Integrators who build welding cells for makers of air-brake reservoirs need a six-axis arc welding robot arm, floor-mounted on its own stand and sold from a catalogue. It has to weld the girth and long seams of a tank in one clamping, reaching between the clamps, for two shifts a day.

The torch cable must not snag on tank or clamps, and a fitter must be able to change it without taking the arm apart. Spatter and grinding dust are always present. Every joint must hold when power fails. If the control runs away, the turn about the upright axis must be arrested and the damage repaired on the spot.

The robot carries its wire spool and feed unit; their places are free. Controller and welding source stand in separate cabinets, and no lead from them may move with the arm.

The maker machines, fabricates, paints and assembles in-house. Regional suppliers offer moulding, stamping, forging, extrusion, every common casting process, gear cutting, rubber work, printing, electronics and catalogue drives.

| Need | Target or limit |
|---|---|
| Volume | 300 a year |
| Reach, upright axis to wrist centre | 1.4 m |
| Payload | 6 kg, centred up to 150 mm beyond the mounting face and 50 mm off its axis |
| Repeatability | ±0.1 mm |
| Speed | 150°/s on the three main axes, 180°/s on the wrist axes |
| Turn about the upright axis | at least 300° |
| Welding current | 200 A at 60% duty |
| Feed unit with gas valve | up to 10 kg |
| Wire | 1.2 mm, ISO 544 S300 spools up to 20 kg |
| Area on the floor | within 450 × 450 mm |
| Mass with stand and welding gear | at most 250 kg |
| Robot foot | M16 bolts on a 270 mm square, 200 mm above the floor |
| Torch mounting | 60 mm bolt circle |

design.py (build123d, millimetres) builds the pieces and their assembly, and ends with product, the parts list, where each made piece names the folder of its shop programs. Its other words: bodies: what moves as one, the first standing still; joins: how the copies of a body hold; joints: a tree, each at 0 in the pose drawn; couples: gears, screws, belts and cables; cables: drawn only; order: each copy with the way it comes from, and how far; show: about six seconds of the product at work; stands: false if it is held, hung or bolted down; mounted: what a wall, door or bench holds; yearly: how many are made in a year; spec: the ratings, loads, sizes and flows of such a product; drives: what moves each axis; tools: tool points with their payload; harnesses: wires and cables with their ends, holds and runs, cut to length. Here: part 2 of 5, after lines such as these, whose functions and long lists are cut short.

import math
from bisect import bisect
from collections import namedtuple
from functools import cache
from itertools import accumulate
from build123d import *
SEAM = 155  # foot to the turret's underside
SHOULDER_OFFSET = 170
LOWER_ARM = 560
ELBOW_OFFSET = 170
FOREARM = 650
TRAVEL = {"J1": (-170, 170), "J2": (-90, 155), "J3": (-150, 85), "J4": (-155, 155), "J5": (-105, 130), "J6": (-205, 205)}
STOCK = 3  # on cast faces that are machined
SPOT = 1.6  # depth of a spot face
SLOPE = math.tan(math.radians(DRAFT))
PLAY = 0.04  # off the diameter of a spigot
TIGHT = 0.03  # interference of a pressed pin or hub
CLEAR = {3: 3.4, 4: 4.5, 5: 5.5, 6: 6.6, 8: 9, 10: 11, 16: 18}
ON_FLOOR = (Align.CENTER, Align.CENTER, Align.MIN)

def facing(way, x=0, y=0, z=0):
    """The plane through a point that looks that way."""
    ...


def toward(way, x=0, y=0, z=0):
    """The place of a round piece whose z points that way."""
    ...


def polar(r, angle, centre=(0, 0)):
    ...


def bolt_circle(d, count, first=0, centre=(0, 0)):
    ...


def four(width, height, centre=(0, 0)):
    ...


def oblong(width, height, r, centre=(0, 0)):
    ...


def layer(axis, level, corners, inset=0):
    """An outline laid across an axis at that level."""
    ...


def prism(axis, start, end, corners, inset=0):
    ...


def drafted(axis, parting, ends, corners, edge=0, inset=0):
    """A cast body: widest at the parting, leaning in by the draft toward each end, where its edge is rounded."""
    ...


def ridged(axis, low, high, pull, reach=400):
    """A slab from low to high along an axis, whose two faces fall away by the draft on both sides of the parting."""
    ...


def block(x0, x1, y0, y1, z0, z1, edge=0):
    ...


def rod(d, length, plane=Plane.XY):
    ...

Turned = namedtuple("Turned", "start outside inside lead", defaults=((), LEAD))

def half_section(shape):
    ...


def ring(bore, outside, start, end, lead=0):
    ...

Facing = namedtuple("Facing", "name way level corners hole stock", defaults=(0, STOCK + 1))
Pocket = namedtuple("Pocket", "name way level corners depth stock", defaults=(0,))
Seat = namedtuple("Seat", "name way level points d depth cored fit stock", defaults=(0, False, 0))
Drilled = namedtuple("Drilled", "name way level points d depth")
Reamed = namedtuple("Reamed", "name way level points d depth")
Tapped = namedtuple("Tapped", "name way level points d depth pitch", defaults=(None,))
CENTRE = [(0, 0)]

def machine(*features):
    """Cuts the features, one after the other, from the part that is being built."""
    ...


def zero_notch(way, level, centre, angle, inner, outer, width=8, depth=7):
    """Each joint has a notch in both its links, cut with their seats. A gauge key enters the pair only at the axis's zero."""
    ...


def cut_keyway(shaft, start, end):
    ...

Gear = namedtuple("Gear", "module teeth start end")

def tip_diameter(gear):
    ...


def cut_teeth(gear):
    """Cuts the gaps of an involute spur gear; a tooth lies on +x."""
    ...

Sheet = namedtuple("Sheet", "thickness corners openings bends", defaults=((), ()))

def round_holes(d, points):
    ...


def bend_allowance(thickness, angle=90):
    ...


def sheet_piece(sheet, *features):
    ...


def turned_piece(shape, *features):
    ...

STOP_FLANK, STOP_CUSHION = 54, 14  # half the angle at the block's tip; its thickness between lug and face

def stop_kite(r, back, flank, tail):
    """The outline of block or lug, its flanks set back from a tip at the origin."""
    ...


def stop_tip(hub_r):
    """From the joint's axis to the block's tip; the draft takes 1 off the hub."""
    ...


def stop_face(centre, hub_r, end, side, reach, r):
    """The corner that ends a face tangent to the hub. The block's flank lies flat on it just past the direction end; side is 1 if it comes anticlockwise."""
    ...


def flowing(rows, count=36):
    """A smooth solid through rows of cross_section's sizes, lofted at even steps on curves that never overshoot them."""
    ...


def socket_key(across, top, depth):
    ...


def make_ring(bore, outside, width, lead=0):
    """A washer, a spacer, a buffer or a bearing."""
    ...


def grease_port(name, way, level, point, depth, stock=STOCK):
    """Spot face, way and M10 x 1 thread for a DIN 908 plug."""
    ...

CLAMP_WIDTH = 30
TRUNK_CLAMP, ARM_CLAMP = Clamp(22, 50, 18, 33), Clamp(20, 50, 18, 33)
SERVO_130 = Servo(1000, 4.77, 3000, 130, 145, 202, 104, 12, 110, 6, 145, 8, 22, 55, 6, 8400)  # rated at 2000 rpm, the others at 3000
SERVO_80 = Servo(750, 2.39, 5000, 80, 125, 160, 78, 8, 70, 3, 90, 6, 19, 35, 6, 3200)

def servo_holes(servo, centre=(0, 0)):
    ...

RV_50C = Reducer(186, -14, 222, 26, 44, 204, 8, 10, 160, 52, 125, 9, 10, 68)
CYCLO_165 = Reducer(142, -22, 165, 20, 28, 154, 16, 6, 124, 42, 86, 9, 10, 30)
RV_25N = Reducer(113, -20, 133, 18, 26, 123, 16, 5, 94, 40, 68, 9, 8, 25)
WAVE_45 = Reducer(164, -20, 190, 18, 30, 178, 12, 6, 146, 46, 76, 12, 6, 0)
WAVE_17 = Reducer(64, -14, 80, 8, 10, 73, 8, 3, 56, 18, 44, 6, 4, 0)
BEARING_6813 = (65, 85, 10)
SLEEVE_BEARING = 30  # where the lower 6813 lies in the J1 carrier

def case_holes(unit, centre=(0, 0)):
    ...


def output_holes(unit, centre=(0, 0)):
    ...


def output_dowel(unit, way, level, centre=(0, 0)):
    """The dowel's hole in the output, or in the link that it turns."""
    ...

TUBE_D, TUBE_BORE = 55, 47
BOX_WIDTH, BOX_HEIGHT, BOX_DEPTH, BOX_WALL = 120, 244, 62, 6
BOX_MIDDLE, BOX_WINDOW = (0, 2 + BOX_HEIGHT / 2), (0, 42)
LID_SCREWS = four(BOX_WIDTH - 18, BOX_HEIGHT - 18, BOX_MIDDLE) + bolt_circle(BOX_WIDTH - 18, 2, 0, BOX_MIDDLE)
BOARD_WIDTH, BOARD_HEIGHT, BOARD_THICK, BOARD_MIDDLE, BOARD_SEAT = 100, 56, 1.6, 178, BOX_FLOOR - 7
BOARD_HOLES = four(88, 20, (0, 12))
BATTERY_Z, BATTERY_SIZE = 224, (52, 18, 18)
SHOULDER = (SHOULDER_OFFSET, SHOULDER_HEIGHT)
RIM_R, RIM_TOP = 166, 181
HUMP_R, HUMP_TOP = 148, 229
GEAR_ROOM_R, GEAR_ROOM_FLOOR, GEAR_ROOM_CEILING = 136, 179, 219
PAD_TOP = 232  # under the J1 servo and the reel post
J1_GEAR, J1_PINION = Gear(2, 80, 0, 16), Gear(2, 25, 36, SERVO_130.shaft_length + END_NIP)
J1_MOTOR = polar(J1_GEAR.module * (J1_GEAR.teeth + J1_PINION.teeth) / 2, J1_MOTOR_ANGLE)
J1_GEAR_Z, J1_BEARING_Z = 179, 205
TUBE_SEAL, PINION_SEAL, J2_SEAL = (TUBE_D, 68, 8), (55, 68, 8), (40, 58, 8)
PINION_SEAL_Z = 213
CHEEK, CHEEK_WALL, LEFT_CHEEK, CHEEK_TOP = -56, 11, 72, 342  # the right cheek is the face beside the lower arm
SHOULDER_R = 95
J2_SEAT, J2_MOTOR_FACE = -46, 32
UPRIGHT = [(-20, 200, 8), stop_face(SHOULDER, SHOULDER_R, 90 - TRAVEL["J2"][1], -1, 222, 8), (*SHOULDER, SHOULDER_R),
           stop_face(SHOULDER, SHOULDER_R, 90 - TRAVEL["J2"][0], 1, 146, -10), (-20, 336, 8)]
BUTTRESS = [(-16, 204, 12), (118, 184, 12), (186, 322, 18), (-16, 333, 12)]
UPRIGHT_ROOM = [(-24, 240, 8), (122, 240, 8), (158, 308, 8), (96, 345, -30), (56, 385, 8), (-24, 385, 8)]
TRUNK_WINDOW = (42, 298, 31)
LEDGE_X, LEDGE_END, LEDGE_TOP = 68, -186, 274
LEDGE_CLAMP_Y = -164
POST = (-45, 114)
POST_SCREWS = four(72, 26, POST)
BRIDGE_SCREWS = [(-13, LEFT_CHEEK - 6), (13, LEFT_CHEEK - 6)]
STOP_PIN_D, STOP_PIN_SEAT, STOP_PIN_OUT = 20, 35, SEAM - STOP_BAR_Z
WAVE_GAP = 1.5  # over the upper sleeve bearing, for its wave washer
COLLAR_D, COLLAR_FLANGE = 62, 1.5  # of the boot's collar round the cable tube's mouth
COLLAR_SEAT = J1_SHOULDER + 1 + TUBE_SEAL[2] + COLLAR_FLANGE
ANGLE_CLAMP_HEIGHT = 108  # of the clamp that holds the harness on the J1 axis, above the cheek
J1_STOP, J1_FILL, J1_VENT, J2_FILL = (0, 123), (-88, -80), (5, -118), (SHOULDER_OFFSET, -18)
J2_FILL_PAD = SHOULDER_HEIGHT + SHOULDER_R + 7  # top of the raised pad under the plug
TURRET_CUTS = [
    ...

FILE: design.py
    Seat("pinion seal seat", "+Z", PAD_TOP - 7, [J1_MOTOR], PINION_SEAL[1], PAD_TOP - 7 - PINION_SEAL_Z, cored=50, fit=True),
    Seat("pinion way", "+Z", PINION_SEAL_Z, [J1_MOTOR], 58, 8, cored=50),
    Seat("pinion room", "+Z", GEAR_ROOM_FLOOR, [J1_MOTOR], 57, 4, stock=1),
    Seat("room for the pinion's screw", "+Z", GEAR_ROOM_FLOOR - 4, [J1_MOTOR], 34, 9),
    Tapped("J1 servo screws", "+Z", PAD_TOP, servo_holes(SERVO_130, J1_MOTOR), 8, 16),
    Tapped("post screws", "+Z", PAD_TOP, POST_SCREWS, 8, 15),
    Tapped("ledge clamp screws", "+Z", LEDGE_TOP, bolt_circle(ARM_CLAMP.pitch, 2, 0, (LEDGE_X, LEDGE_CLAMP_Y)), 6, 12),
    Tapped("bridge screws", "+Z", CHEEK_TOP, BRIDGE_SCREWS, 5, 10),
    *grease_port("J1 fill", "+Z", HUMP_TOP - 3, J1_FILL, 12, STOCK + 1),
    *grease_port("J1 vent", "+Z", HUMP_TOP - 3, J1_VENT, 12, STOCK + 1),
    Facing("shoulder face", "-Y", CHEEK, [(*SHOULDER, SHOULDER_R + 4)], 126),
    Seat("J2 flange recess", "-Y", CHEEK, [SHOULDER], CYCLO_165.flange + 2, J2_SEAT - CHEEK, cored=126),
    Seat("J2 case seat", "-Y", J2_SEAT, [SHOULDER], CYCLO_165.spigot, 24, cored=120, fit=True),
    Seat("J2 input way", "-Y", -12, [SHOULDER], 48, 48, fit=True),
    Tapped("J2 case screws", "-Y", J2_SEAT, case_holes(CYCLO_165, SHOULDER), 6, 13),
    zero_notch("-Y", CHEEK, SHOULDER, 0, 80, SHOULDER_R + 2),
    Pocket("J2 servo face", "+Y", J2_MOTOR_FACE, oblong(146, 144, 11, SHOULDER), 0, STOCK + 1),
    Seat("J2 servo pilot", "+Y", J2_MOTOR_FACE, [SHOULDER], SERVO_130.pilot, 7, fit=True),
    Seat("J2 seal seat", "+Y", J2_MOTOR_FACE - 7, [SHOULDER], J2_SEAL[1], 21, fit=True),
    Tapped("J2 servo screws", "+Y", J2_MOTOR_FACE, servo_holes(SERVO_130, SHOULDER), 8, 16),
    *grease_port("J2 fill", "+Z", J2_FILL_PAD - 2.5, J2_FILL, 42),
]


@cache
def turret_body():
    """The turret as moulded, parted on y = 0."""
    with BuildPart() as disc:
        with BuildSketch(Plane.XZ) as half:
            Polygon((0, SEAM - 10), (RIM_R, SEAM - 10), (RIM_R, RIM_TOP), (HUMP_R, RIM_TOP + 3), (HUMP_R - 3, HUMP_TOP - 3), (0, HUMP_TOP + 3), align=None)
            fillet(half.vertices().sort_by(Axis.Y)[-2], 12)
            fillet(half.vertices().filter_by_position(Axis.Y, RIM_TOP - 1, RIM_TOP + 4), 4)
        revolve(axis=Axis.Z)
    with BuildPart() as body:
        add(disc.part & ridged("Z", SEAM - 5.9, 400, "Y"))
        add(drafted("Y", 0, [CHEEK], UPRIGHT, 3))
        add(drafted("Y", 0, [6], UPRIGHT, 5))
        add(drafted("Y", CHEEK + 1, [CHEEK - STOCK], [(*SHOULDER, SHOULDER_R - 6)]))
        add(drafted("Y", 0, [-31, 5], oblong(28, 16, 4, (SHOULDER_OFFSET, J2_FILL_PAD - 8)), 2))
        add(drafted("Y", 0, [LEFT_CHEEK], BUTTRESS, 3))
        add(drafted("Y", 0, [J2_MOTOR_FACE + STOCK], oblong(138, 138, 26, SHOULDER), 2))
        add(drafted("Y", 0, [J2_MOTOR_FACE - 1], oblong(94, 40, 8, (151, CHEEK_TOP + 8)), 2))
        add(drafted("Y", 0, [-52, 89], oblong(146, 62, 7, (J1_MOTOR[0] + 2, PAD_TOP - 26)), 3))
        add(drafted("Y", 0, [POST[1] + 25], oblong(100, 59, 8, (POST[0], PAD_TOP - 24)), 3))
        add(drafted("Y", 0, [LEDGE_END], oblong(68, 52, 9, (LEDGE_X, LEDGE_TOP - 19)), 3))
        add(drafted("Y", 0, [-120], oblong(64, 36, 6, (LEDGE_X, HUMP_TOP - 4)), 3))
        loft([layer("Y", -40, oblong(40, 76, 8, (LEDGE_X + 4, 208))), layer("Y", -134, oblong(34, 68, 8, (LEDGE_X + 4, 210))),
              layer("Y", LEDGE_END + 12, oblong(30, 18, 8, (LEDGE_X + 4, 234)))], ruled=True)  # bracket under the ledge
        add(drafted("Y", 0, [-12, 12], [(140, 182, 5), (158, 182, 5), (172, 250, 5)], 3))  # front gusset
        add(drafted("Y", CHEEK - STOCK, [-12], [(*SHOULDER, CYCLO_165.spigot / 2 - STOCK)], 5), mode=Mode.SUBTRACT)
    return body.part


@cache
def turret_cores():
    """The gear room, and the cable room between the cheeks, with their prints."""
    with BuildPart() as gears:
        add(rod(2 * GEAR_ROOM_R, GEAR_ROOM_CEILING - GEAR_ROOM_FLOOR, Plane.XY.offset(GEAR_ROOM_FLOOR)))
        fillet(gears.edges().filter_by(GeomType.CIRCLE), 3)
        add(prism("Z", J1_BEARING_Z, PAD_TOP, [(0, 0, 54)]), mode=Mode.SUBTRACT)
        add(prism("Z", J1_BEARING_Z + 2, PAD_TOP, oblong(128, 128, 12, J1_MOTOR)), mode=Mode.SUBTRACT)
        add(prism("Z", J1_BEARING_Z + 3, PAD_TOP, oblong(94, 70, 10, (POST[0], POST[1] + 11))), mode=Mode.SUBTRACT)
        add(prism("Z", SEAM, PAD_TOP, [(*J1_STOP, 24)]), mode=Mode.SUBTRACT)  # boss of the stop pin
        add(rod(RV_50C.spigot - 2 * STOCK, 75, Plane.XY.offset(SEAM - 45)) & ridged("Z", SEAM - 40, 400, "Y"))
        add([prism("Z", GEAR_ROOM_FLOOR + 9, PAD_TOP + 6, [(*centre, 25.5)]) for centre in ((0, 0), J1_MOTOR)])
    with BuildPart() as cables:
        add(drafted("Y", 0, [CHEEK + CHEEK_WALL, LEFT_CHEEK - CHEEK_WALL - 1], UPRIGHT_ROOM, 4))
        add(drafted("Y", 0, [CHEEK - 22], [TRUNK_WINDOW]))
        add(prism("Y", CHEEK, CHEEK + 24, oblong(130, 70, 6, (25, CHEEK_TOP + 30))), mode=Mode.SUBTRACT)  # the cheek is thicker behind the J2 stop face
    return gears.part, cables.part - gears.part


def make_turret():
    with BuildPart() as turret:
        add(turret_body())
        for core in turret_cores():
            add(core, mode=Mode.SUBTRACT)
        machine(*TURRET_CUTS)
    return turret.part


STOP_PIN = Turned(-STOP_PIN_SEAT, [(STOP_PIN_D + TIGHT, STOP_PIN_OUT)], lead=1)
STOP_PIN_CUTS = [Tapped("puller", "+Z", STOP_PIN_OUT, CENTRE, 8, 12)]


def make_stop_pin():
    return turned_piece(STOP_PIN, *STOP_PIN_CUTS)


# Collar, boot and clamp all turn with the turret: they shut the J1 cable way against spatter and water, and the harness twists inside
BOOT_FOOT, BOOT_TOP = PAD_TOP + 7, CHEEK_TOP + ANGLE_CLAMP_HEIGHT - CLAMP_WIDTH / 2 - 1
BOOT_CUFF, BOOT_BORE, BOOT_NECK, BOOT_WALL = COLLAR_D - 3, 44, TRUNK_CLAMP.bore + 1.5, 1.5
BOOT_COLLAR = Turned(COLLAR_SEAT - COLLAR_FLANGE, [(TUBE_SEAL[1] - 0.4, COLLAR_SEAT), (COLLAR_D + 2 * TIGHT, BOOT_FOOT), (BOOT_CUFF, BOOT_FOOT + 12), (COLLAR_D - 0.6, BOOT_FOOT + 16)],
                     [(TUBE_D + 1, BOOT_FOOT + 16)], 0.3)
BOOT_TIES = {"Collar tie": (BOOT_CUFF, BOOT_FOOT + 3), "Neck tie": (BOOT_NECK, BOOT_TOP - 7)}  # the boot's bore there, and the height


def make_boot_collar():
    """Pressed in from below; its flange lies between the deck and the lip seal. The boot is tied into its groove."""
    return turned_piece(BOOT_COLLAR)


def make_cable_boot():
    inside = [(BOOT_CUFF, BOOT_FOOT), (BOOT_CUFF, BOOT_FOOT + 10), (COLLAR_D, BOOT_FOOT + 12.5), (COLLAR_D, BOOT_FOOT + 18), (BOOT_BORE, BOOT_FOOT + 42),
              (BOOT_BORE, BOOT_TOP - 34), (BOOT_NECK, BOOT_TOP - 9), (BOOT_NECK, BOOT_TOP)]
    with BuildPart() as boot:
        with BuildSketch(Plane.XZ):
            Polygon(*[(d / 2 + BOOT_WALL, z) for d, z in inside], *[(d / 2, z) for d, z in inside[::-1]], align=None)
        revolve(axis=Axis.Z)
    return boot.part


def make_boot_tie(bore, z):
    """Drawn a little into the boot that it grips."""
    d = bore + 2 * BOOT_WALL - 0.3
    with BuildPart() as tie:
        add([ring(d, d + 1, z, z + 4.6), block(-3.5, 3.5, -d / 2 - 3, -d / 2, z - 0.5, z + 5.1)])
    return tie.part


# ================================================================ lower arm
ARM_INNER, ARM_PARTING, ARM_OUTER, ARM_WALL = CHEEK - 3, -90, -119, 9
ARM_OUTPUT, HUB_WEB, HUB_FACE = J2_SEAT - CYCLO_165.face, -104, -117
ELBOW_AXIS, J3_BARREL_R = (0, LOWER_ARM), 80
ARM_OUTLINE = [(0, 0, 99), (366, 190, -300), (362, 410, -300), (0, LOWER_ARM, 82), (-362, 410, -300), (-366, 190, -300)]
ARM_CROWN = [(0, 0, 76), (364.5, 190, -300), (360.5, 410, -300), (0, LOWER_ARM, 72), (-360.5, 410, -300), (-364.5, 190, -300)]
ARM_ROOM = [(40, 116, 16), (35, 465, 16), (-35, 465, 16), (-40, 116, 16)]
ARM_CLAMP_Z, ARM_CLAMP_SEAT = 320, -75
ARM_WINDOWS = [[(0, 176, 28), (0, 240, 28)], oblong(72, 52, 12, (0, ARM_CLAMP_Z)), [(0, 400, 28), (0, 450, 28)]]
HATCH_SCREWS = four(84, 60)
HUB_CAP_SCREWS = bolt_circle(118, 4, 45)
STOP_SCREWS, STOP_LUG = [(0, 72), (0, 87)], stop_kite(4, STOP_CUSHION, 40, 56)
STOP_BLOCK, STOP_SINK = Sheet(12, stop_kite(6, 0, 56, 96)), 4  # the screws' heads lie sunk, clear of what the block sweeps past
STOP_BLOCK_CUTS = [Pocket("lug window", "+Z", STOP_BLOCK.thickness, STOP_LUG, STOP_BLOCK.thickness + 0.5), Seat("screw heads", "+Z", STOP_BLOCK.thickness, STOP_SCREWS, 11, STOP_SINK),
                   Drilled("sleeves", "+Z", STOP_BLOCK.thickness - STOP_SINK, STOP_SCREWS, 8.5, 8.5)]
Stop = namedtuple("Stop", "tip way layers")  # the block's tip along the arm, and the way its tail points
J2_STOP, J3_STOP = STOPS = Stop(stop_tip(SHOULDER_R), 1, 2), Stop(LOWER_ARM - stop_tip(J3_BARREL_R), -1, 1)
ARM_BOND = (21, ARM_CLAMP_Z + 20)
CORE_PLUGS = [(-96, 138), (-96, 420)]
CORE_PLUG_FACE = (66, 60.5)


def on_arm(stop, points):
    """Points or corners of a stop block, on the arm's inner face."""
    return [(stop.way * u, stop.tip + stop.way * v, *r) for u, v, *r in points]


ARM_CUTS = [
    Tapped("stop block screws", "+Y", ARM_INNER, [point for stop in STOPS for point in on_arm(stop, STOP_SCREWS)], 6, 13),
    Facing("shoulder face", "+Y", ARM_INNER, [(0, 0, 99)], 150),
    Seat("elbow face", "+Y", ARM_INNER, [ELBOW_AXIS], 168, 0, cored=125, stock=STOCK + 1),
    Pocket("gate", "+Y", ARM_INNER, oblong(70, 22, 10.5, (0, -108.5)), ARM_INNER - ARM_PARTING + 4),
    Seat("J2 case room", "+Y", ARM_INNER, CENTRE, CYCLO_165.flange + 6, 17, cored=100),
    Seat("J2 carrier seat", "+Y", ARM_INNER - 17, CENTRE, CYCLO_165.carrier, 12, fit=True),
    Drilled("J2 carrier screws", "+Y", ARM_OUTPUT, output_holes(CYCLO_165), CLEAR[10], 20),
    Seat("J3 case room", "+Y", ARM_INNER, [ELBOW_AXIS], RV_25N.flange + 6, 17, cored=76),
    Seat("J3 carrier seat", "+Y", ARM_INNER - 17, [ELBOW_AXIS], RV_25N.carrier, 12, fit=True),
    Drilled("J3 carrier screws", "+Y", ARM_OUTPUT, output_holes(RV_25N, ELBOW_AXIS), CLEAR[8], 20),
    output_dowel(CYCLO_165, "+Y", ARM_OUTPUT),
    output_dowel(RV_25N, "+Y", ARM_OUTPUT, ELBOW_AXIS),
    zero_notch("+Y", ARM_INNER, (0, 0), 0, 82, 101),
    zero_notch("+Y", ARM_INNER, ELBOW_AXIS, 180, 66, 84),
    Seat("hub cap seats", "-Y", HUB_FACE, [(0, 0), ELBOW_AXIS], 130, 0, cored=96, stock=STOCK),
    Seat("screw rooms", "-Y", HUB_FACE, [(0, 0), ELBOW_AXIS], 107, HUB_WEB - HUB_FACE),
    Tapped("hub cap screws", "-Y", HUB_FACE, [(u, z + v) for z in (0, LOWER_ARM) for u, v in HUB_CAP_SCREWS], 4, 8),
    Tapped("grease drains", "-Y", HUB_WEB, [(0, 0), ELBOW_AXIS], 10, 19, 1),
    Pocket("hatch seat", "-Y", ARM_OUTER, oblong(100, 76, 11, (0, ARM_CLAMP_Z)), SPOT, 1),
    Pocket("clamp seat", "-Y", ARM_CLAMP_SEAT, oblong(66, 48, 11, (0, ARM_CLAMP_Z + 1)), 0, STOCK + 1),
    Tapped("hatch screws", "-Y", ARM_OUTER + SPOT, [(u, ARM_CLAMP_Z + v) for u, v in HATCH_SCREWS], 4, 10),
    Tapped("clamp screws", "-Y", ARM_CLAMP_SEAT, bolt_circle(ARM_CLAMP.pitch, 2, 0, (0, ARM_CLAMP_Z)), 6, 11),
    Tapped("bond screw", "-Y", ARM_CLAMP_SEAT, [ARM_BOND], 4, 10),
    *(cut for point, x in zip(CORE_PLUGS, CORE_PLUG_FACE) for cut in (Seat("plug face", "+X", x, [point], 28, 0, stock=8), Tapped("core vent", "+X", x, [point], 10, 15))),
]


@cache
def lower_arm_body():
    """The lower arm as moulded, with the recesses of both hubs."""
    with BuildPart() as body:
        loft([layer("Y", ARM_INNER, ARM_OUTLINE, 1), layer("Y", ARM_PARTING, ARM_OUTLINE), layer("Y", ARM_OUTER, ARM_CROWN)], ruled=True)
        fillet(body.edges().group_by(Axis.Y)[0], 8)
        fillet(body.edges().group_by(Axis.Y)[-1], 5)
        for centre, unit in (((0, 0), CYCLO_165), (ELBOW_AXIS, RV_25N)):
            add(drafted("Y", ARM_INNER - 1, [ARM_INNER + STOCK], [(*centre, unit.flange / 2 + 8)]))
            add(drafted("Y", ARM_INNER + STOCK, [ARM_INNER - 14], [(*centre, unit.flange / 2)], 3), mode=Mode.SUBTRACT)
            add(drafted("Y", ARM_INNER, [ARM_OUTPUT + STOCK], [(*centre, unit.carrier / 2 - STOCK)], 3), mode=Mode.SUBTRACT)
            add(drafted("Y", ARM_OUTER, [HUB_WEB - STOCK], [(*centre, 51)], 3), mode=Mode.SUBTRACT)
        add([drafted("Y", ARM_INNER - 1, [ARM_INNER + stop.layers * STOP_BLOCK.thickness], on_arm(stop, STOP_LUG), 1.5) for stop in STOPS])
    return body.part


@cache
def lower_arm_core():
    """The hollow of the beam; its prints make the two cable windows and the hatch."""
    with BuildPart() as core:
        add(drafted("Y", ARM_PARTING, [ARM_INNER - ARM_WALL, ARM_OUTER + ARM_WALL], ARM_ROOM, 5))
        for window in ARM_WINDOWS:
            add(drafted("Y", ARM_PARTING - 10, [ARM_OUTER - 25], window))
        add(drafted("Y", ARM_INNER - 1, [ARM_CLAMP_SEAT - STOCK], oblong(58, 44, 8, (0, ARM_CLAMP_Z + 3)), 2), mode=Mode.SUBTRACT)
    return core.part


def make_lower_arm():
    with BuildPart() as arm:
        add(lower_arm_body())
        add(lower_arm_core(), mode=Mode.SUBTRACT)
        machine(*ARM_CUTS)
    return arm.part


# ================================================================ elbow housing
ROLL_AXIS = (0, ELBOW_OFFSET)
J4_MOTOR = (148.5, ELBOW_OFFSET - 25)
CASE_BACK, CASE_FRONT, CASE_R, LOBE_R = 90, 202, 126, 59
ELBOW_CASE = [(*ROLL_AXIS, CASE_R), (101, 70, -13), (*J4_MOTOR, LOBE_R), (132, 217, -13), (*ROLL_AXIS, CASE_R), (20, 304, -8), (2, 306, 9), (-98, 301, 11)]
BELT_ROOM = [(*ROLL_AXIS, CASE_R - 10), (100, 74, -20), (*J4_MOTOR, LOBE_R - 9), (132, 214, -20)]
BELT_ROOM_BACK, BELT_ROOM_FRONT = 106, 142
TOP_ROOM = [(-96, 296, 7), (-106, 215, 7), (-10, 262, 7), (-10, 299, 7)]
J4_SEAT, FRONT_SEAT, BACK_SEAT, J4_PLATE_SEAT = 160, 196, 95, 97
J3_SEAT, J3_MOTOR_FACE = ARM_OUTPUT + RV_25N.face, 6
J3_SEAL = (32, 47, 7)
FEEDER_PAD = 83
HORN_INNER = CHEEK + 12  # the horn on the neck's right side is the backward stop of J3
ELBOW_NECK = [(0, 0, J3_BARREL_R), stop_face((0, 0), J3_BARREL_R, TRAVEL["J3"][1] - 90, 1, 135, 14), (100, 70, 9), (76, 87, -8), (56, 79, 8), (26, 95, -8),
              stop_face((0, 0), J3_BARREL_R, TRAVEL["J3"][0] - 90, -1, 116, 8)]
ARM_RELIEF = [(70, 40, 5), (220, 40, 5), (220, 62, 5), (150, 87, -20), (70, 70, 5)]  # the case clears the lower arm with the stop squeezed
BELT_WINDOW = [(0, 0, 62), (80, -44, 14), (80, 26, 14)]  # about the J4 axis: the belt is laid on and gauged through it
BRACKET_SCREWS = [(52, -8), (52, -32), (-22, -6), (-22, -20)]
J3_FILL = (-19, 0)
FRONT_COVER_SCREWS, BACK_COVER_SCREWS = bolt_circle(224, 10, 18), [polar(69, 120), polar(69, 240), (95, -59), (94, 42)]
J4_PLATE_SCREWS = four(46, 84)
GLAND_SPOT, GLAND_FACE = (176, -10), 313
EYE_SPOT = (108, -6)
LOBE_PLUG, LOBE_PLUG_FACE = (J4_MOTOR[0] + 12, J4_MOTOR[1]), 196
ELBOW_CUTS = [
    Pocket("feeder pad", "+Z", FEEDER_PAD, oblong(138, 64, 11, (4, HORN_INNER + 33)), 0, STOCK + 2),
    Pocket("clamp wing pad", "+Z", FEEDER_PAD, oblong(40, 60, 11, (53, HORN_INNER)), 0, STOCK + 2),
    Tapped("bracket screws", "+Z", FEEDER_PAD, BRACKET_SCREWS, 6, 14),
    Seat("gland face", "+Z", GLAND_FACE, [GLAND_SPOT], 26, 0, stock=STOCK),
    Tapped("gland", "+Z", GLAND_FACE, [GLAND_SPOT], 16, 11, 1.5),
    Drilled("gland way", "+Z", GLAND_FACE, [GLAND_SPOT], 14.5, 42),
    Seat("eye face", "+Z", GLAND_FACE, [EYE_SPOT], 26, 0, stock=STOCK),
    Tapped("lifting eye", "+Z", GLAND_FACE, [EYE_SPOT], 10, 20),
    Seat("barrel face", "-Y", CHEEK, CENTRE, 2 * J3_BARREL_R + 4, 0, cored=100, stock=STOCK + 1),
    Seat("J3 flange recess", "-Y", CHEEK, CENTRE, RV_25N.flange + 2, J3_SEAT - CHEEK, cored=100),
    Seat("J3 case seat", "-Y", J3_SEAT, CENTRE, RV_25N.spigot, 22, cored=98, fit=True),
    Seat("J3 input way", "-Y", -13, CENTRE, 38, 23, fit=True),
    Tapped("J3 case screws", "-Y", J3_SEAT, case_holes(RV_25N), 5, 14),
    zero_notch("-Y", CHEEK, (0, 0), 180, 64, J3_BARREL_R + 2),
    Pocket("gate", "-X", 2 - J3_BARREL_R, oblong(84, 44, 11, (-25, 0)), 0, 8),
    Pocket("J3 servo face", "+Y", J3_MOTOR_FACE, oblong(100, 100, 11), 0, STOCK + 1),
    Seat("J3 servo pilot", "+Y", J3_MOTOR_FACE, CENTRE, SERVO_80.pilot, 4, fit=True),
    Seat("J3 seal seat", "+Y", J3_MOTOR_FACE - 4, CENTRE, J3_SEAL[1], 12, fit=True),
    Tapped("J3 servo screws", "+Y", J3_MOTOR_FACE, servo_holes(SERVO_80), 6, 14),
    Seat("front cover seat", "+X", FRONT_SEAT, [ROLL_AXIS], 238, 0, cored=200, stock=7),
    Seat("J4 flange seat", "+X", J4_SEAT, [ROLL_AXIS], WAVE_45.flange + 8, 0, cored=156, stock=STOCK + 1),
    Seat("J4 case seat", "+X", J4_SEAT, [ROLL_AXIS], WAVE_45.spigot, J4_SEAT - BELT_ROOM_FRONT + 3, cored=156, fit=True),
    Tapped("J4 case screws", "+X", J4_SEAT, case_holes(WAVE_45, ROLL_AXIS), 6, 21),
    Tapped("front cover screws", "+X", FRONT_SEAT, [(u, ELBOW_OFFSET + v) for u, v in FRONT_COVER_SCREWS], 4, 10),
    zero_notch("+X", CASE_FRONT, ROLL_AXIS, 90, CASE_R - 8, CASE_R + 20, depth=5.5),
    *grease_port("pulley sight hole", "+X", LOBE_PLUG_FACE, LOBE_PLUG, 12),
    Pocket("motor plate seat", "-X", J4_PLATE_SEAT, oblong(74, 104, 14, J4_MOTOR), 0, 6),
    Tapped("back cover screws", "-X", BACK_SEAT, [(u, ELBOW_OFFSET + v) for u, v in BACK_COVER_SCREWS], 4, 13),
    Tapped("motor plate screws", "-X", J4_PLATE_SEAT, [(J4_MOTOR[0] + u, J4_MOTOR[1] + v) for u, v in J4_PLATE_SCREWS], 5, 11),
    *grease_port("J3 fill", "-X", 2 - J3_BARREL_R, J3_FILL, 30)[1:],
]


@cache
def elbow_body():
    """The elbow housing as moulded, parted on y = 0: the J4 case on the J3 barrel."""
    with BuildPart() as body:
        add(prism("X", CASE_BACK - 1, CASE_FRONT + 1, ELBOW_CASE) & ridged("X", CASE_BACK, CASE_FRONT, "Y"))
        fillet([e for e in body.edges() if e.bounding_box().size.X < 10 and e.bounding_box().size.Z < 2 * CASE_R], 5)
        loft([layer("Y", CHEEK - 0.5, ARM_RELIEF), layer("Y", CHEEK - 40, ARM_RELIEF, -1.5)], ruled=True, mode=Mode.SUBTRACT)
        add(drafted("Y", 0, [CHEEK, J3_MOTOR_FACE - 1], ELBOW_NECK, 3))
        add(drafted("Y", CHEEK + 1, [CHEEK - STOCK], [(0, 0, J3_BARREL_R - 6)]))
        add(drafted("Y", 0, [J3_MOTOR_FACE + STOCK], oblong(88, 88, 12)))
        add(drafted("Y", CHEEK - STOCK, [-13], [(0, 0, RV_25N.spigot / 2 - STOCK)], 4), mode=Mode.SUBTRACT)
    return body.part


@cache
def elbow_cores():
    """Belt room, reducer room and the hollow of the top box, with prints through both covers and the motor hole; and the room beside the stop horn."""
    with BuildPart() as core:
        add(prism("X", BELT_ROOM_BACK, BELT_ROOM_FRONT, BELT_ROOM))
        add(prism("X", BELT_ROOM_BACK + 1, CASE_FRONT - 12, TOP_ROOM) - prism("X", BELT_ROOM_FRONT - 1, CASE_FRONT, [(*ROLL_AXIS, CASE_R - 5)]))
        add(prism("X", BELT_ROOM_BACK + 1, CASE_FRONT - 14, [(*J4_MOTOR, LOBE_R - 10)]) - prism("X", BELT_ROOM_FRONT - 1, CASE_FRONT, [(*ROLL_AXIS, CASE_R - 5)]))
        add(prism("X", CASE_BACK, CASE_FRONT, oblong(60, 50, 10, (CHEEK - 22, 56))), mode=Mode.SUBTRACT)  # wall behind the relief
        add(prism("Z", GLAND_FACE - 28, GLAND_FACE, [(*EYE_SPOT, 13)]), mode=Mode.SUBTRACT)  # boss of the lifting eye
        steps = Turned(BELT_ROOM_FRONT - 5, [(WAVE_45.spigot - 2 * STOCK, J4_SEAT + STOCK), (210, CASE_FRONT + 40)], lead=2)
        add(Solid.revolve(half_section(steps), 360, Axis.Z).moved(toward("+X", 0, *ROLL_AXIS)))
        for opening in ([(u, ELBOW_OFFSET + v, r) for u, v, r in BELT_WINDOW], [(*J4_MOTOR, 30)]):
            add(prism("X", CASE_BACK - 40, BELT_ROOM_BACK + 5, opening))
        add(prism("X", CASE_BACK - 40, BACK_SEAT, [(u, ELBOW_OFFSET + v, r + 15) for u, v, r in BELT_WINDOW]))  # flat seat of the back cover
        add(ridged("X", CASE_BACK - 22, CASE_FRONT + 30, "Y"), mode=Mode.INTERSECT)
    return core.part, drafted("Y", 0, [HORN_INNER, 20], oblong(78, 80, 2, (-11, FEEDER_PAD + 42)))


def make_elbow_housing():
    with BuildPart() as housing:
        add(elbow_body())
        for core in elbow_cores():
            add(core, mode=Mode.SUBTRACT)
        machine(*ELBOW_CUTS)
    return housing.part


# ================================================================ forearm
J4_OUTPUT = J4_SEAT + WAVE_45.face
ROOT, ROOT_FLOOR, ROOT_R = J4_OUTPUT - 3, 220, 79
BEAM_INNER, BEAM_JOINT, WRIST_BOSS_R = -50, -92, 52
FOREARM_ROWS = [
    (ROOT - STOCK - 3, -ROOT_R, ROOT_R, -ROOT_R, ROOT_R, 0, 2, 2),
    (210, -ROOT_R - 1, ROOT_R, -ROOT_R, ROOT_R, 0, 2.1, 2),
    (245, -106, 79, -87, 79, -20, 4.2, 2.3),
    (290, -112, 79, -90, 80, -25, 5, 2.3),
    (350, -112, 70, -83, 79, -30, 5, 2.4),
    (400, -112, 28, -72, 75, -54, 4.4, 2.6),
    (455, -111, -24, -62, 68, -74, 3.6, 2.7),
    (520, -110, -32, -55, 57, -76, 3.3, 3),
    (590, -109, -28, -50, 50, -76, 3.3, 3.6),
    (FOREARM, -109, -24, -WRIST_BOSS_R, WRIST_BOSS_R, -76, 3.3, 4),
    *((FOREARM + x, y, -24, -z, z, -76, 3.3, 4) for (x, z), y in ((polar(WRIST_BOSS_R, a), y) for a, y in ((72, -109), (55, -108), (40, -106), (26, -103), (14, -100)))),
]
FOREARM_SLANT = [(268, 90), (386, BEAM_INNER + 8), (404, BEAM_INNER), (720, BEAM_INNER), (720, 90)]  # what is cut away, seen from above
FOREARM_BEVEL = [(372, -104), (400, -58), (430, -43), (480, -42), (550, -52)]  # x, and the z at which it leaves the beam's inner face
SCOOP, SCOOP_R = (12, 2), 58
J5_MOTOR = (281, -53)
J5_MOTOR_FACE, J5_SEAT, BEAM_FLOOR = -72, -62, -58
WRIST_AXIS, GAUGE_PORT = (FOREARM, 0), (FOREARM - 77, -4)
BEAM_ROOM = [(266, -67, 10), (324, -62, 12), (560, -441, -402), (*WRIST_AXIS, 40), (590, 337, -300), (380, 40, 21), (274, 42, 18)]
BEAM_HOLLOW = [(270, 2, 11), (324, -18, -8), (346, -57, 11), (436, -80, -40), (592, -26, 11), (592, 24, 11), (380, 40, 19.5), (275, 42, 16.5)]
CABLE_WINDOW = [(278, 20, 15), (306, 20, 15)]
GROMMET_SCREWS, GROMMET_FLANGE = [(278, 45), (306, 45)], 2
ROOT_SCREWS = [p for p in output_holes(WAVE_45) if p[1] > -20]  # the J5 servo's well takes the place of the lowest three
J5_PLATE_SCREWS = [(-13, 31), (34, 28), (34, -10)]
FOREARM_COVER_SCREWS = [(290, 64), (400, 65), (520, 48.5), (622, 44), (691, 21), (672, -40), (555, -44.5), (455, -55.5), (246, -45)]
FOREARM_CLIPS = [(390, 36), (360, -6), (560, 16)]  # the four cables, the J5 leads, the J6 leads
CLIP_SEAT = BEAM_FLOOR - 2
JOINT_FACE = [(224, -72, 20), (330, -72, 20), (*WRIST_AXIS, 58), (380, 64, 20), (224, 64, 20)]

FOREARM_CUTS = [
    Facing("joint face", "-Y", BEAM_JOINT, JOINT_FACE, stock=STOCK + 3),
    Pocket("motor plate seat", "-Y", J5_MOTOR_FACE, [(262.5, -70, 6.5), (321, -65.5, 7), (321, -22, 7), (264, -19.5, 7)], 0, J5_MOTOR_FACE - BEAM_JOINT),
    Seat("clip seats", "-Y", CLIP_SEAT, FOREARM_CLIPS, 18, 0, stock=STOCK),
    Tapped("motor plate screws", "-Y", J5_MOTOR_FACE, [(J5_MOTOR[0] + u, J5_MOTOR[1] + v) for u, v in J5_PLATE_SCREWS], 4, 9),
    Tapped("clip screws", "-Y", CLIP_SEAT, FOREARM_CLIPS, 4, 6.5),
    Tapped("grommet screws", "-Y", BEAM_FLOOR, GROMMET_SCREWS, 4, 8.5),
    Tapped("cover screws", "-Y", BEAM_JOINT, FOREARM_COVER_SCREWS, 3, 8),
    Seat("J5 flange recess", "+Y", BEAM_INNER, [WRIST_AXIS], WAVE_17.flange + 3, BEAM_INNER - J5_SEAT, stock=1),
    Seat("J5 case seat", "+Y", J5_SEAT, [WRIST_AXIS], WAVE_17.spigot, 15, fit=True),
    Tapped("J5 case screws", "+Y", J5_SEAT, case_holes(WAVE_17, WRIST_AXIS), 3, 9),
    zero_notch("+Y", BEAM_INNER, WRIST_AXIS, 90, 39, WRIST_BOSS_R + 1, 5, 6),
    *grease_port("belt gauge port", "+Y", BEAM_INNER - 1, GAUGE_PORT, 9, 2),
    Facing("root face", "-X", ROOT, [(0, 0, ROOT_R + 4)], 50, STOCK + 4),
    Seat("J4 output seat", "-X", ROOT, CENTRE, WAVE_45.carrier, J4_OUTPUT - ROOT, cored=48, fit=True),
    Seat("liner seat", "-X", J4_OUTPUT, CENTRE, 66, 3, cored=48),
    Seat("cable bore", "-X", J4_OUTPUT + 3, CENTRE, 56, ROOT_FLOOR - J4_OUTPUT, cored=48),
    Drilled("root screws", "-X", J4_OUTPUT, ROOT_SCREWS, CLEAR[6], ROOT_FLOOR - J4_OUTPUT + 2),
    output_dowel(WAVE_45, "-X", J4_OUTPUT),
    zero_notch("-X", ROOT, (0, 0), 90, 72, ROOT_R + 2),
    Seat("root screw face", "+X", ROOT_FLOOR, CENTRE, 90, 0, stock=6),
]


@cache
def forearm_skin():
    """Forearm and cover as one body: a tube that is cut away on a slant and goes on as a beam."""
    with BuildPart() as slant:
        for z in (-120, 0, 120):
            with BuildSketch(Plane((-SLOPE * abs(z), -SLOPE * abs(z), z))):
                Polygon(*FOREARM_SLANT, align=None)
        loft(ruled=True)
    with BuildPart() as bevel:
        for x, z in FOREARM_BEVEL:
            with BuildSketch(facing("+X", x, BEAM_INNER, z)):
                Polygon((40, 40), (-40, -40), (40, -40), align=None)
        loft(ruled=True)
    return flowing(FOREARM_ROWS) - slant.part - bevel.part


@cache
def forearm_body():
    """The forearm as moulded, parted on z = 0."""
    with BuildPart() as body:
        add(forearm_skin())
        add(ridged("Y", BEAM_JOINT - STOCK - 1.5, 200, "Z"), mode=Mode.INTERSECT)
        add(ridged("X", ROOT - STOCK - 2, 800, "Z"), mode=Mode.INTERSECT)
    return body.part


@cache
def forearm_cores():
    """The scoop for the torch cable, and the room for servo, belt and wires, with their prints."""
    x, z = J5_MOTOR
    with BuildPart() as scoop:
        add(prism("X", ROOT_FLOOR + 1.5, 430, [(*SCOOP, SCOOP_R)]))
        fillet(scoop.edges().group_by(Axis.X)[0], 2)
        add(block(x - 30, x + 30, -80, 28, -90, z + 28, 14), mode=Mode.SUBTRACT)
        add(prism("X", ROOT - 45, ROOT_FLOOR + 4, [(0, 0, 24.5)]))
        add(ridged("X", ROOT - 40, 420, "Z"), mode=Mode.INTERSECT)
    with BuildPart() as room:
        add(prism("Y", BEAM_JOINT - 8, J5_MOTOR_FACE - STOCK, BEAM_ROOM))
        add(prism("Y", BEAM_JOINT, BEAM_FLOOR, BEAM_HOLLOW))
        add([prism("Y", BEAM_JOINT, 3, oblong(48, 44, 4, J5_MOTOR)), prism("Y", 0, 22, [(x, z, 21.5)])])
        add(prism("Y", BEAM_JOINT, BEAM_FLOOR + 3, [(x + 1, z + 20, 8), (x + 1, 0, 8)]))  # way for the servo's leads
        add(prism("Y", BEAM_JOINT, -28, CABLE_WINDOW))
        add([prism("Y", CLIP_SEAT - 2, BEAM_INNER, [(*p, 7)]) for p in FOREARM_CLIPS], mode=Mode.SUBTRACT)
        add(drafted("Z", 0, [-95, 95], oblong(490, 34, 6, (465, BEAM_JOINT - STOCK - 18.5))))
    return scoop.part, room.part - scoop.part


def make_forearm():
    with BuildPart() as forearm:
        add(forearm_body())
        for core in forearm_cores():
            add(core, mode=Mode.SUBTRACT)
        machine(*FOREARM_CUTS)
    return forearm.part


COVER_SCREW_SEAT = BEAM_JOINT - 3
COVER_ROOM = [(276, -57, 18), (322, -56, 18), *BEAM_ROOM[2:]]
COVER_DOME, DOME_TOP, DOME_WALL = [(*WRIST_AXIS, 17), (FOREARM - 36, 0, 17)], -123, 4.5  # room for the wrist cable's bend into the J5 bore
FOREARM_COVER_CUTS = [
    Facing("joint face", "+Y", BEAM_JOINT, JOINT_FACE),
    Drilled("screws", "+Y", BEAM_JOINT, FOREARM_COVER_SCREWS, CLEAR[3], 4),
    Seat("screw heads", "-Y", COVER_SCREW_SEAT, FOREARM_COVER_SCREWS, 6.5, 0, stock=12),
]


@cache
def forearm_cover_body():
    with BuildPart() as body:
        add(forearm_skin())
        split(bisect_by=Plane.XZ.offset(-BEAM_JOINT - 2))
        dome = loft([layer("Y", BEAM_JOINT - 10, COVER_DOME, -18), layer("Y", DOME_TOP, COVER_DOME)], ruled=True, mode=Mode.PRIVATE)
        add(dome.fillet(8, dome.edges().group_by(Axis.Y)[0]))
    return body.part


@cache
def forearm_cover_core():
    with BuildPart() as core:
        loft([layer("Y", BEAM_JOINT + y, COVER_ROOM, inset) for y, inset in ((22, 1), (2, 0), (-5, 3), (-12, 14))], ruled=True)
        loft([layer("Y", BEAM_JOINT - 10, COVER_DOME, -10.5), layer("Y", DOME_TOP + DOME_WALL, COVER_DOME, 3)], ruled=True)
        fillet(core.edges().group_by(Axis.Y)[0], 3)
    return core.part


def make_forearm_cover():
    with BuildPart() as cover:
        add(forearm_cover_body())
        add(forearm_cover_core(), mode=Mode.SUBTRACT)
        machine(*FOREARM_COVER_CUTS)
    return cover.part


# ================================================================ wrist body
J6_GEAR, J6_PINION, J6_TAKE_UP = Gear(1.5, 64, 0, 12), Gear(1.5, 48, 0, 6), Gear(1.5, 48, 6, 11.9)
J6_MOTOR = (J6_GEAR.module * (J6_GEAR.teeth + J6_PINION.teeth) / 2, 0)
PLATE_OUTER, PLATE_INNER = BEAM_INNER + 3, -25
J5_OUTPUT, WRIST_WEB = J5_SEAT + WAVE_17.face, -37
WRIST_PLATE = [(0, 0, 46), (166, -32, 10), (166, 34, 10)]
WRIST_CASE = [(0, 0, 58), (-38, -44, 9), (0, 0, 58), (*J6_MOTOR, 45), (0, 0, 58), (-38, 44, 9)]
MOTOR_BOSS, WRIST_BACK, GEARHEAD_FACE, GEAR_FLOOR, J6_GEAR_X, WRIST_JOINT = 122, 145, 160, 167, 171, 184
GEAR_COVER_SCREWS = [(-38, 45), (-38, -45), (52, 42), (52, -42)]
GEAR_COVER_DOWELS = [(39, 46), (39, -46)]
GEARHEAD_PILOT, GEARHEAD_SCREWS = 32, bolt_circle(41, 4, 45)
MOTOR_COVER_SCREWS = bolt_circle(77, 4, -15)
SPINDLE_SEAL = (45, 55, 4)
INNER_LID, INNER_LID_SCREWS = [(0, 0, 39), (86, 0, 17)], [(-24, 24), (-24, -24), (60, 16), (60, -16)]
OUTER_LID, OUTER_LID_SCREWS = [(76, 1, 19), (152, 29, 13)], [(82, -10.5), (73, 14), (130, 9.5)]
GROOVE_START, LEAD_HOLE, WRIST_CLIP = (72, 0), (153, 30), (47, 3.8)
WRIST_CUTS = [
    Facing("joint face", "+X", WRIST_JOINT, oblong(196, 124, 20, (35, 0)), stock=STOCK + 3),
    Seat("gear room", "+X", WRIST_JOINT, CENTRE, 104, WRIST_JOINT - GEAR_FLOOR, cored=36),
    Seat("pinion room", "+X", WRIST_JOINT, [J6_MOTOR], 80, WRIST_JOINT - GEAR_FLOOR),
    Seat("spindle seal seat", "+X", GEAR_FLOOR, CENTRE, SPINDLE_SEAL[1], SPINDLE_SEAL[2], cored=36, fit=True),
    Seat("spindle way", "+X", GEAR_FLOOR - 4, CENTRE, 47, 3, cored=36),
    Seat("cable bore", "+X", GEAR_FLOOR - 7, CENTRE, 44, 17, cored=36),
    Seat("gearhead pilot", "+X", GEAR_FLOOR, [J6_MOTOR], GEARHEAD_PILOT, 12, fit=True),
    Drilled("gearhead screws", "+X", GEAR_FLOOR, [(J6_MOTOR[0] + u, v) for u, v in GEARHEAD_SCREWS], CLEAR[3], 11),
    Tapped("gear cover screws", "+X", WRIST_JOINT, GEAR_COVER_SCREWS, 4, 11),
    Reamed("gear cover dowels", "+X", WRIST_JOINT, GEAR_COVER_DOWELS, 4, 6),
    Seat("motor boss", "-X", MOTOR_BOSS, [J6_MOTOR], 92, 0, cored=60, stock=STOCK + 2),
    Seat("motor room", "-X", MOTOR_BOSS, [J6_MOTOR], 70, GEARHEAD_FACE - MOTOR_BOSS),
    Tapped("motor cover screws", "-X", MOTOR_BOSS, [(J6_MOTOR[0] + u, -v) for u, v in MOTOR_COVER_SCREWS], 3, 8),
    Seat("hub face", "-Y", PLATE_OUTER + 1, CENTRE, 70, 0, stock=2),
    Seat("J5 output seat", "-Y", PLATE_OUTER + 1, CENTRE, WAVE_17.carrier, J5_OUTPUT - PLATE_OUTER - 1, fit=True),
    Seat("sleeve seat", "-Y", J5_OUTPUT, CENTRE, 26, 2),
    Drilled("lead bore", "-Y", J5_OUTPUT + 2, CENTRE, 16, 6),
    Drilled("J5 output screws", "-Y", J5_OUTPUT, output_holes(WAVE_17), CLEAR[4], 8),
    output_dowel(WAVE_17, "-Y", J5_OUTPUT),
    zero_notch("-Y", PLATE_OUTER, (0, 0), 90, 39, 48, 5, 6),
    Pocket("outer lid seat", "-Y", PLATE_OUTER, [(u, v, r + 0.5) for u, v, r in OUTER_LID], 2, 12),
    Pocket("outer lead groove", "-Y", PLATE_OUTER + 2, [(*GROOVE_START, 8.5), (*LEAD_HOLE, 7)], 13),
    Drilled("lead hole", "-Y", PLATE_OUTER + 15, [LEAD_HOLE], 10, 108),
    Tapped("outer lid screws", "-Y", PLATE_OUTER + 2, OUTER_LID_SCREWS, 3, 6),
    Pocket("inner lid seat", "+Y", PLATE_INNER, [(u, v, r + 0.5) for u, v, r in INNER_LID], 1.5, 1),
    Seat("lead room", "+Y", PLATE_INNER - 1.5, CENTRE, 56, PLATE_INNER - 1.5 - WRIST_WEB),
    Pocket("inner lead groove", "+Y", PLATE_INNER - 1.5, [(20, 0, 11), (84, 2, 9)], PLATE_INNER - 1.5 - WRIST_WEB),
    Tapped("inner lid screws", "+Y", PLATE_INNER - 1.5, INNER_LID_SCREWS, 3, 6),
    Tapped("clip screw", "+Y", WRIST_WEB, [WRIST_CLIP], 4, 6.5),
]


@cache
def wrist_body():
    """The wrist as moulded, parted on z = 0: side plate, gear case and motor boss."""
    with BuildPart() as plate:
        add(prism("Y", PLATE_OUTER - 0.5, PLATE_INNER + 0.5, WRIST_PLATE))
        fillet([e for e in plate.edges() if e.bounding_box().size.Y < 1], 5)
        add(ridged("Y", PLATE_OUTER, PLATE_INNER, "Z", 200), mode=Mode.INTERSECT)
    with BuildPart() as body:
        add(prism("X", WRIST_BACK - 0.5, WRIST_JOINT + 10, WRIST_CASE))
        fillet(body.edges().group_by(Axis.X)[0], 6)
        add(ridged("X", WRIST_BACK, WRIST_JOINT + STOCK + 1.5, "Z", 200), mode=Mode.INTERSECT)
        add(prism("X", MOTOR_BOSS - 10, GEARHEAD_FACE, [(*J6_MOTOR, 43)]) & ridged("X", MOTOR_BOSS - STOCK - 1, 200, "Z", 200))
        add(plate.part)
    return body.part


@cache
def wrist_cores():
    with BuildPart() as gears:
        add([prism("X", GEAR_FLOOR + STOCK, 230, [circle]) for circle in ((0, 0, 49), (*J6_MOTOR, 37))])
        add(prism("X", WRIST_BACK - 30, WRIST_JOINT, [(0, 0, 19)]))
        add(ridged("X", WRIST_BACK - 22, WRIST_JOINT + 32, "Z", 200), mode=Mode.INTERSECT)
    return gears.part, prism("X", 60, GEARHEAD_FACE - STOCK, [(*J6_MOTOR, 32)]) & ridged("X", MOTOR_BOSS - 50, 200, "Z", 200)


def make_wrist_body():
    with BuildPart() as wrist:
        add(wrist_body())
        for core in wrist_cores():
            add(core, mode=Mode.SUBTRACT)
        machine(*WRIST_CUTS)
    return wrist.part


# ================================================================ connector plate and what lies behind it: u to the right and v up, seen from behind the robot
SOCKET_SPOTS, SOCKET_PITCHES = [(0, 82), (0, 146)], (103, 83)  # power, signal: bulkhead housings of size 16B and 10B, 57 wide over their hoods' levers
SOCKET_ROWS, SOCKET_FLANGE = 32, 4
EARTH_SPOT = (0, 178)
WELD_SPOT, GAS_SPOT = (-10, 33), (28, 33)
WELD_THREAD, WELD_NUT = 24, 8
PANEL_SCREWS = [point for spot, pitch in zip(SOCKET_SPOTS, SOCKET_PITCHES) for point in four(pitch, SOCKET_ROWS, spot)]
PANEL_OUTLINE = oblong(BOX_WIDTH - 1, BOX_HEIGHT - 1, 8.5, BOX_MIDDLE)
PANEL_GASKET = Sheet(1.5, PANEL_OUTLINE, round_holes(CLEAR[4], LID_SCREWS + PANEL_SCREWS[:4]) + [oblong(BOX_WIDTH - 30, BOX_HEIGHT - 14, 8, BOX_MIDDLE)])
PANEL_THICK = 4
CONNECTOR_PLATE = Sheet(PANEL_THICK, PANEL_OUTLINE, round_holes(CLEAR[4], LID_SCREWS) + [oblong(pitch - 21, 35, 3, spot) for spot, pitch in zip(SOCKET_SPOTS, SOCKET_PITCHES)]
                        + [oblong(WELD_THREAD + 0.8, WELD_THREAD + 0.8, 3, WELD_SPOT)])
CONNECTOR_PLATE_CUTS = [Tapped("socket and earth screws", "+Z", PANEL_THICK, PANEL_SCREWS + [EARTH_SPOT], 4, 6), Tapped("gas union", "+Z", PANEL_THICK, [GAS_SPOT], 12, 7, 1)]
WELD_BOOT = 30
STRAP_THICK = 1
STRAP_LEGS = (13, BATTERY_SIZE[2] - 3 * STRAP_THICK, BATTERY_SIZE[0], BATTERY_SIZE[2] - 3 * STRAP_THICK)
STRAP_BENDS = [(run + (k + 0.5) * bend_allowance(STRAP_THICK), angle) for k, (run, angle) in enumerate(zip(accumulate(STRAP_LEGS), (90, -90, -90, 90)))]
STRAP_LENGTH, STRAP_SPAN = STRAP_BENDS[0][0] + STRAP_BENDS[-1][0], BATTERY_SIZE[0] + 2 * STRAP_LEGS[0] + 6 * STRAP_THICK
BATTERY_STRAP = Sheet(STRAP_THICK, oblong(STRAP_LENGTH, 12, 3, (STRAP_LENGTH / 2, 0)), round_holes(CLEAR[4], [(6, 0), (STRAP_LENGTH - 6, 0)]), STRAP_BENDS)
BOARD = Sheet(BOARD_THICK, oblong(BOARD_WIDTH, BOARD_HEIGHT, 2), round_holes(4.3, BOARD_HOLES))
ENCODER_HEADER_PITCH = 16


def make_connector_plate():
    return sheet_piece(CONNECTOR_PLATE, *CONNECTOR_PLATE_CUTS)


def make_panel_gasket():
    return sheet_piece(PANEL_GASKET)


def make_battery_strap():
    return sheet_piece(BATTERY_STRAP)


def make_encoder_board():
    return sheet_piece(BOARD)


def make_battery():
    with BuildPart() as pack:
        Box(*BATTERY_SIZE, align=ON_FLOOR)
        fillet(pack.edges().filter_by(Axis.X), 5)
    return pack.part


def make_panel_socket(pitch):
    with BuildPart() as socket:
        add([prism("Z", 0, SOCKET_FLANGE, oblong(pitch + 10, 43, 4)), prism("Z", 0, 29, oblong(pitch - 10, 43, 6)), prism("Z", -8, 0, oblong(pitch - 23, 34, 3))])
        add(prism("Z", 16, 29, oblong(pitch - 17, 36, 3)) - prism("Z", 16, 27, oblong(pitch - 33, 28, 2)), mode=Mode.SUBTRACT)
        with Locations((-20, 0, 18), (20, 0, 18)):  # pins for the hood's levers
            Cylinder(3, 49, rotation=(90, 0, 0))
        machine(Drilled("screws", "+Z", SOCKET_FLANGE, four(pitch, SOCKET_ROWS), CLEAR[4], SOCKET_FLANGE))
    return socket.part


def make_welding_socket():
    """Its square neck takes the plug's torque into the plate; its screw terminal lies inside the insulating boot behind the thread."""
    with BuildPart() as socket:
        revolve(half_section(Turned(-WELD_BOOT, [(21, -14), (WELD_THREAD, 0), (36, 6), (28, 24)], [(0, 2), (13, 24)])), Axis.Z)
        add(prism("Z", 0.5 - PANEL_THICK, 0, oblong(WELD_THREAD + 0.4, WELD_THREAD + 0.4, 3)))
    return socket.part


def make_socket_nut():
    """The welding socket's insulating back nut."""
    with BuildPart() as nut:
        with BuildSketch():
            RegularPolygon(15, 6, major_radius=False)
        extrude(amount=WELD_NUT)
        Cylinder(18, 2, align=ON_FLOOR)
        Cylinder(WELD_THREAD / 2, WELD_NUT, align=ON_FLOOR, mode=Mode.SUBTRACT)
    return nut.part


def make_gas_union():
    return turned_piece(Turned(-12, [(10, -4), (12, 0), (17, 5), (12, 16)], [(4, 16)]))


# ================================================================ J1 gears
CENTRE_GEAR_BORE, CENTRE_GEAR_SCREWS = 70, bolt_circle(84, 6)
CENTRE_GEAR = Turned(0, [(tip_diameter(J1_GEAR), J1_GEAR.end)], [(CENTRE_GEAR_BORE, J1_GEAR.end)])
CENTRE_GEAR_CUTS = [Drilled("screws", "+Z", J1_GEAR.end, CENTRE_GEAR_SCREWS, CLEAR[5], J1_GEAR.end + 1)]
J1_PINION_BLANK = Turned(SERVO_130.pilot_height + 1, [(PINION_SEAL[0], 20), (44, J1_PINION.start), (tip_diameter(J1_PINION), J1_PINION.end)], [(SERVO_130.shaft + 0.02, J1_PINION.end)])
PINION_WASHER = (6.6, 30, 6)  # bore, outside, thickness; it shuts the keyway, bedded in sealant
SLEEVE_THREADS = Tapped("centre gear", "+Z", J1_GEAR_Z, CENTRE_GEAR_SCREWS, 5, 8)
LOWER_BEARING_Z = SEAM - SLEEVE_BEARING - BEARING_6813[2]


def make_centre_gear():
    with BuildPart() as gear:
        revolve(half_section(CENTRE_GEAR), Axis.Z)
        machine(*CENTRE_GEAR_CUTS)
        cut_teeth(J1_GEAR)
    return gear.part


def make_j1_pinion():
    with BuildPart() as pinion:
        revolve(half_section(J1_PINION_BLANK), Axis.Z)
        cut_keyway(SERVO_130.shaft, 0, J1_PINION.end)
        cut_teeth(J1_PINION)
    return pinion.part


def make_input_sleeve():
    """The hollow input of the J1 reducer."""
    journal, top = BEARING_6813[0], J1_BEARING_Z + BEARING_6813[2]
    outside = [(journal, LOWER_BEARING_Z + 10), (70, 158), (77, J1_GEAR_Z - 8), (96, J1_GEAR_Z), (CENTRE_GEAR_BORE - PLAY, J1_BEARING_Z), (journal, top)]
    return turned_piece(Turned(LOWER_BEARING_Z, outside, [(TUBE_D + 3, top)]), SLEEVE_THREADS)


WAVE_WASHER, WAVE_FREE = (79, 84.5, 0.5), 3  # bore, outside, strip; free height


def make_wave_washer():
    """Preloads both sleeve bearings, and takes up the scatter of the stack."""
    bore, outside, strip = WAVE_WASHER
    swing = (WAVE_GAP - strip) / 2 + 0.1
    rims = [Edge.make_spline([Vector(*polar(d / 2, a), swing * math.cos(math.radians(4 * a)) + (WAVE_GAP - strip) / 2) for a in range(0, 360, 9)], periodic=True) for d in (bore, outside)]
    with BuildPart() as washer:
        add(Solid.extrude(Face.make_surface_from_curves(*rims), (0, 0, strip)))
    return washer.part


@cache
def make_bearing_ring(size, outer):
    bore, outside, width = size
    middle = (bore + outside) / 2
    if outer:
        return turned_piece(Turned(0, [(outside, width)], [(middle + 1, 0.3 * width), (middle + 4, 0.7 * width), (middle + 1, width)], 0.3))
    return turned_piece(Turned(0, [(middle - 1, 0.3 * width + 0.03), (middle + 3.94, 0.7 * width - 0.03), (middle - 1, width)], [(bore, width)], 0.3))


# ================================================================ brackets and covers
def bend_line(flat, thickness):
    """The line of a square bend that starts at flat."""
    return flat + bend_allowance(thickness) / 2


def up_the_leg(flat, thickness, height):
    """Where a point at that height above the underside lies in the flat, beyond a square bend that starts at flat."""
    return flat + bend_allowance(thickness) + height - 2 * thickness


BRACKET_THICK = 6
CLAMP_PACKER = Sheet(BRACKET_THICK, oblong(54, CLAMP_WIDTH, 4), round_holes(CLEAR[6], bolt_circle(TRUNK_CLAMP.pitch, 2)))  # gives the boot room beside the angle
ANGLE_FLAT = BRIDGE_SCREWS[0][1] - TRUNK_CLAMP.half - CLAMP_PACKER.thickness - 2 * BRACKET_THICK
CLAMP_ANGLE = Sheet(BRACKET_THICK, oblong(168, 50, 4, (75, 0)), round_holes(CLEAR[5], [(0, x) for x, _ in BRIDGE_SCREWS]), [(bend_line(ANGLE_FLAT, BRACKET_THICK), 90)])
CLAMP_ANGLE_CUTS = [Tapped("clamp screws", "+X", ANGLE_FLAT + 2 * BRACKET_THICK, bolt_circle(TRUNK_CLAMP.pitch, 2, 0, (0, ANGLE_CLAMP_HEIGHT)), 6, 8.5)]
HUB_CAP = Sheet(2, [(0, 0, 64.5)], round_holes(CLEAR[4], HUB_CAP_SCREWS))
ARM_HATCH = Sheet(2, oblong(98, 74, 10), round_holes(CLEAR[4], HATCH_SCREWS))
FRONT_COVER = Sheet(4, [(0, 0, 118.5)], round_holes(CLEAR[4], FRONT_COVER_SCREWS) + round_holes(WAVE_45.carrier + 2, CENTRE))
BACK_COVER = Sheet(4, [(u, v, r + 14) for u, v, r in BELT_WINDOW], round_holes(CLEAR[4], BACK_COVER_SCREWS) + round_holes(60, CENTRE))


def make_clamp_angle():
    return sheet_piece(CLAMP_ANGLE, *CLAMP_ANGLE_CUTS)


def make_clamp_packer():
    return sheet_piece(CLAMP_PACKER)


def make_edge_trim(window):
    """Lines a cable window of the lower arm."""
    with BuildPart() as trim:
        add([prism("Y", ARM_OUTER - 2, ARM_OUTER, window, -4), drafted("Y", ARM_PARTING - 10, [ARM_OUTER - 1], window)])
        split(bisect_by=Plane.XZ.offset(-ARM_OUTER - ARM_WALL))
        add(prism("Y", ARM_OUTER - 2, ARM_PARTING, window, 2), mode=Mode.SUBTRACT)
        fillet(trim.edges().group_by(Axis.Y)[0], 1.5)
    return trim.part


def make_hub_cap():
    return sheet_piece(HUB_CAP)


def make_arm_hatch():
    return sheet_piece(ARM_HATCH)


def make_stop_block():
    return sheet_piece(STOP_BLOCK, *STOP_BLOCK_CUTS)


def make_stop_sleeve(stop):
    """Carries the screw's load past the block, which the screws only keep on its lug."""
    return make_ring(6.2, 8, stop.layers * STOP_BLOCK.thickness - STOP_SINK)


def make_front_cover():
    return sheet_piece(FRONT_COVER)


def make_back_cover():
    return sheet_piece(BACK_COVER)


def make_blanking_screw():
    """Closes a core vent of the lower arm."""
    with BuildPart() as screw:
        revolve(half_section(Turned(-8, [(10, 0), (26, 2.5), (17, 7)])), Axis.Z)
        socket_key(6, 7, 4)
    return screw.part


def make_eye_bolt():
    """DIN 580, M10."""
    with BuildPart() as bolt:
        revolve(half_section(Turned(-17, [(10, 0), (25, 6)], lead=1)), Axis.Z)
        with Locations((0, 0, 23)):
            Torus(17.5, 5, rotation=(90, 0, 0))
    return bolt.part


def make_gland():
    with BuildPart() as gland:
        revolve(half_section(Turned(-8, [(16, 0), (15.2, 5.5), (21.2, 20), (17, 25)], [(0, 20), (7, 25)])), Axis.Z)
        with BuildSketch():
            RegularPolygon(9.5, 6, major_radius=False)
        extrude(amount=3.5)
    return gland.part


GROMMET_EYE, GROMMET_BORE = Pos(299, BEAM_FLOOR + 1, CABLE_WINDOW[0][1]) * Rot(0, 0, -26), 12


def make_forearm_grommet():
    """Shuts the belt room against fingers and spatter; the four cables go in through its slit."""
    with BuildPart() as grommet:
        add(prism("Y", BEAM_FLOOR - GROMMET_FLANGE, BEAM_FLOOR, oblong(62, 50, 12, (292, 28))))
        add(prism("Y", BEAM_FLOOR, BEAM_FLOOR + 4, CABLE_WINDOW, 1.5))
        with Locations(GROMMET_EYE):
            Cylinder(GROMMET_BORE / 2 + 2, 14, rotation=(0, 90, 0))
            Cylinder(GROMMET_BORE / 2, 60, rotation=(0, 90, 0), mode=Mode.SUBTRACT)
        with Locations(GROMMET_EYE.position):
            Box(6, 20, 20, align=(Align.CENTER, Align.CENTER, Align.MAX), mode=Mode.SUBTRACT)
        machine(Drilled("screws", "-Y", BEAM_FLOOR - GROMMET_FLANGE, GROMMET_SCREWS, CLEAR[4], GROMMET_FLANGE))
    return grommet.part


CLIP_THICK = 1


def clip_eye(bore):
    """The middle of a P-clip's eye, from its screw."""
    return (0, -bore / 2 - 6.5, bore / 2 + CLIP_THICK)
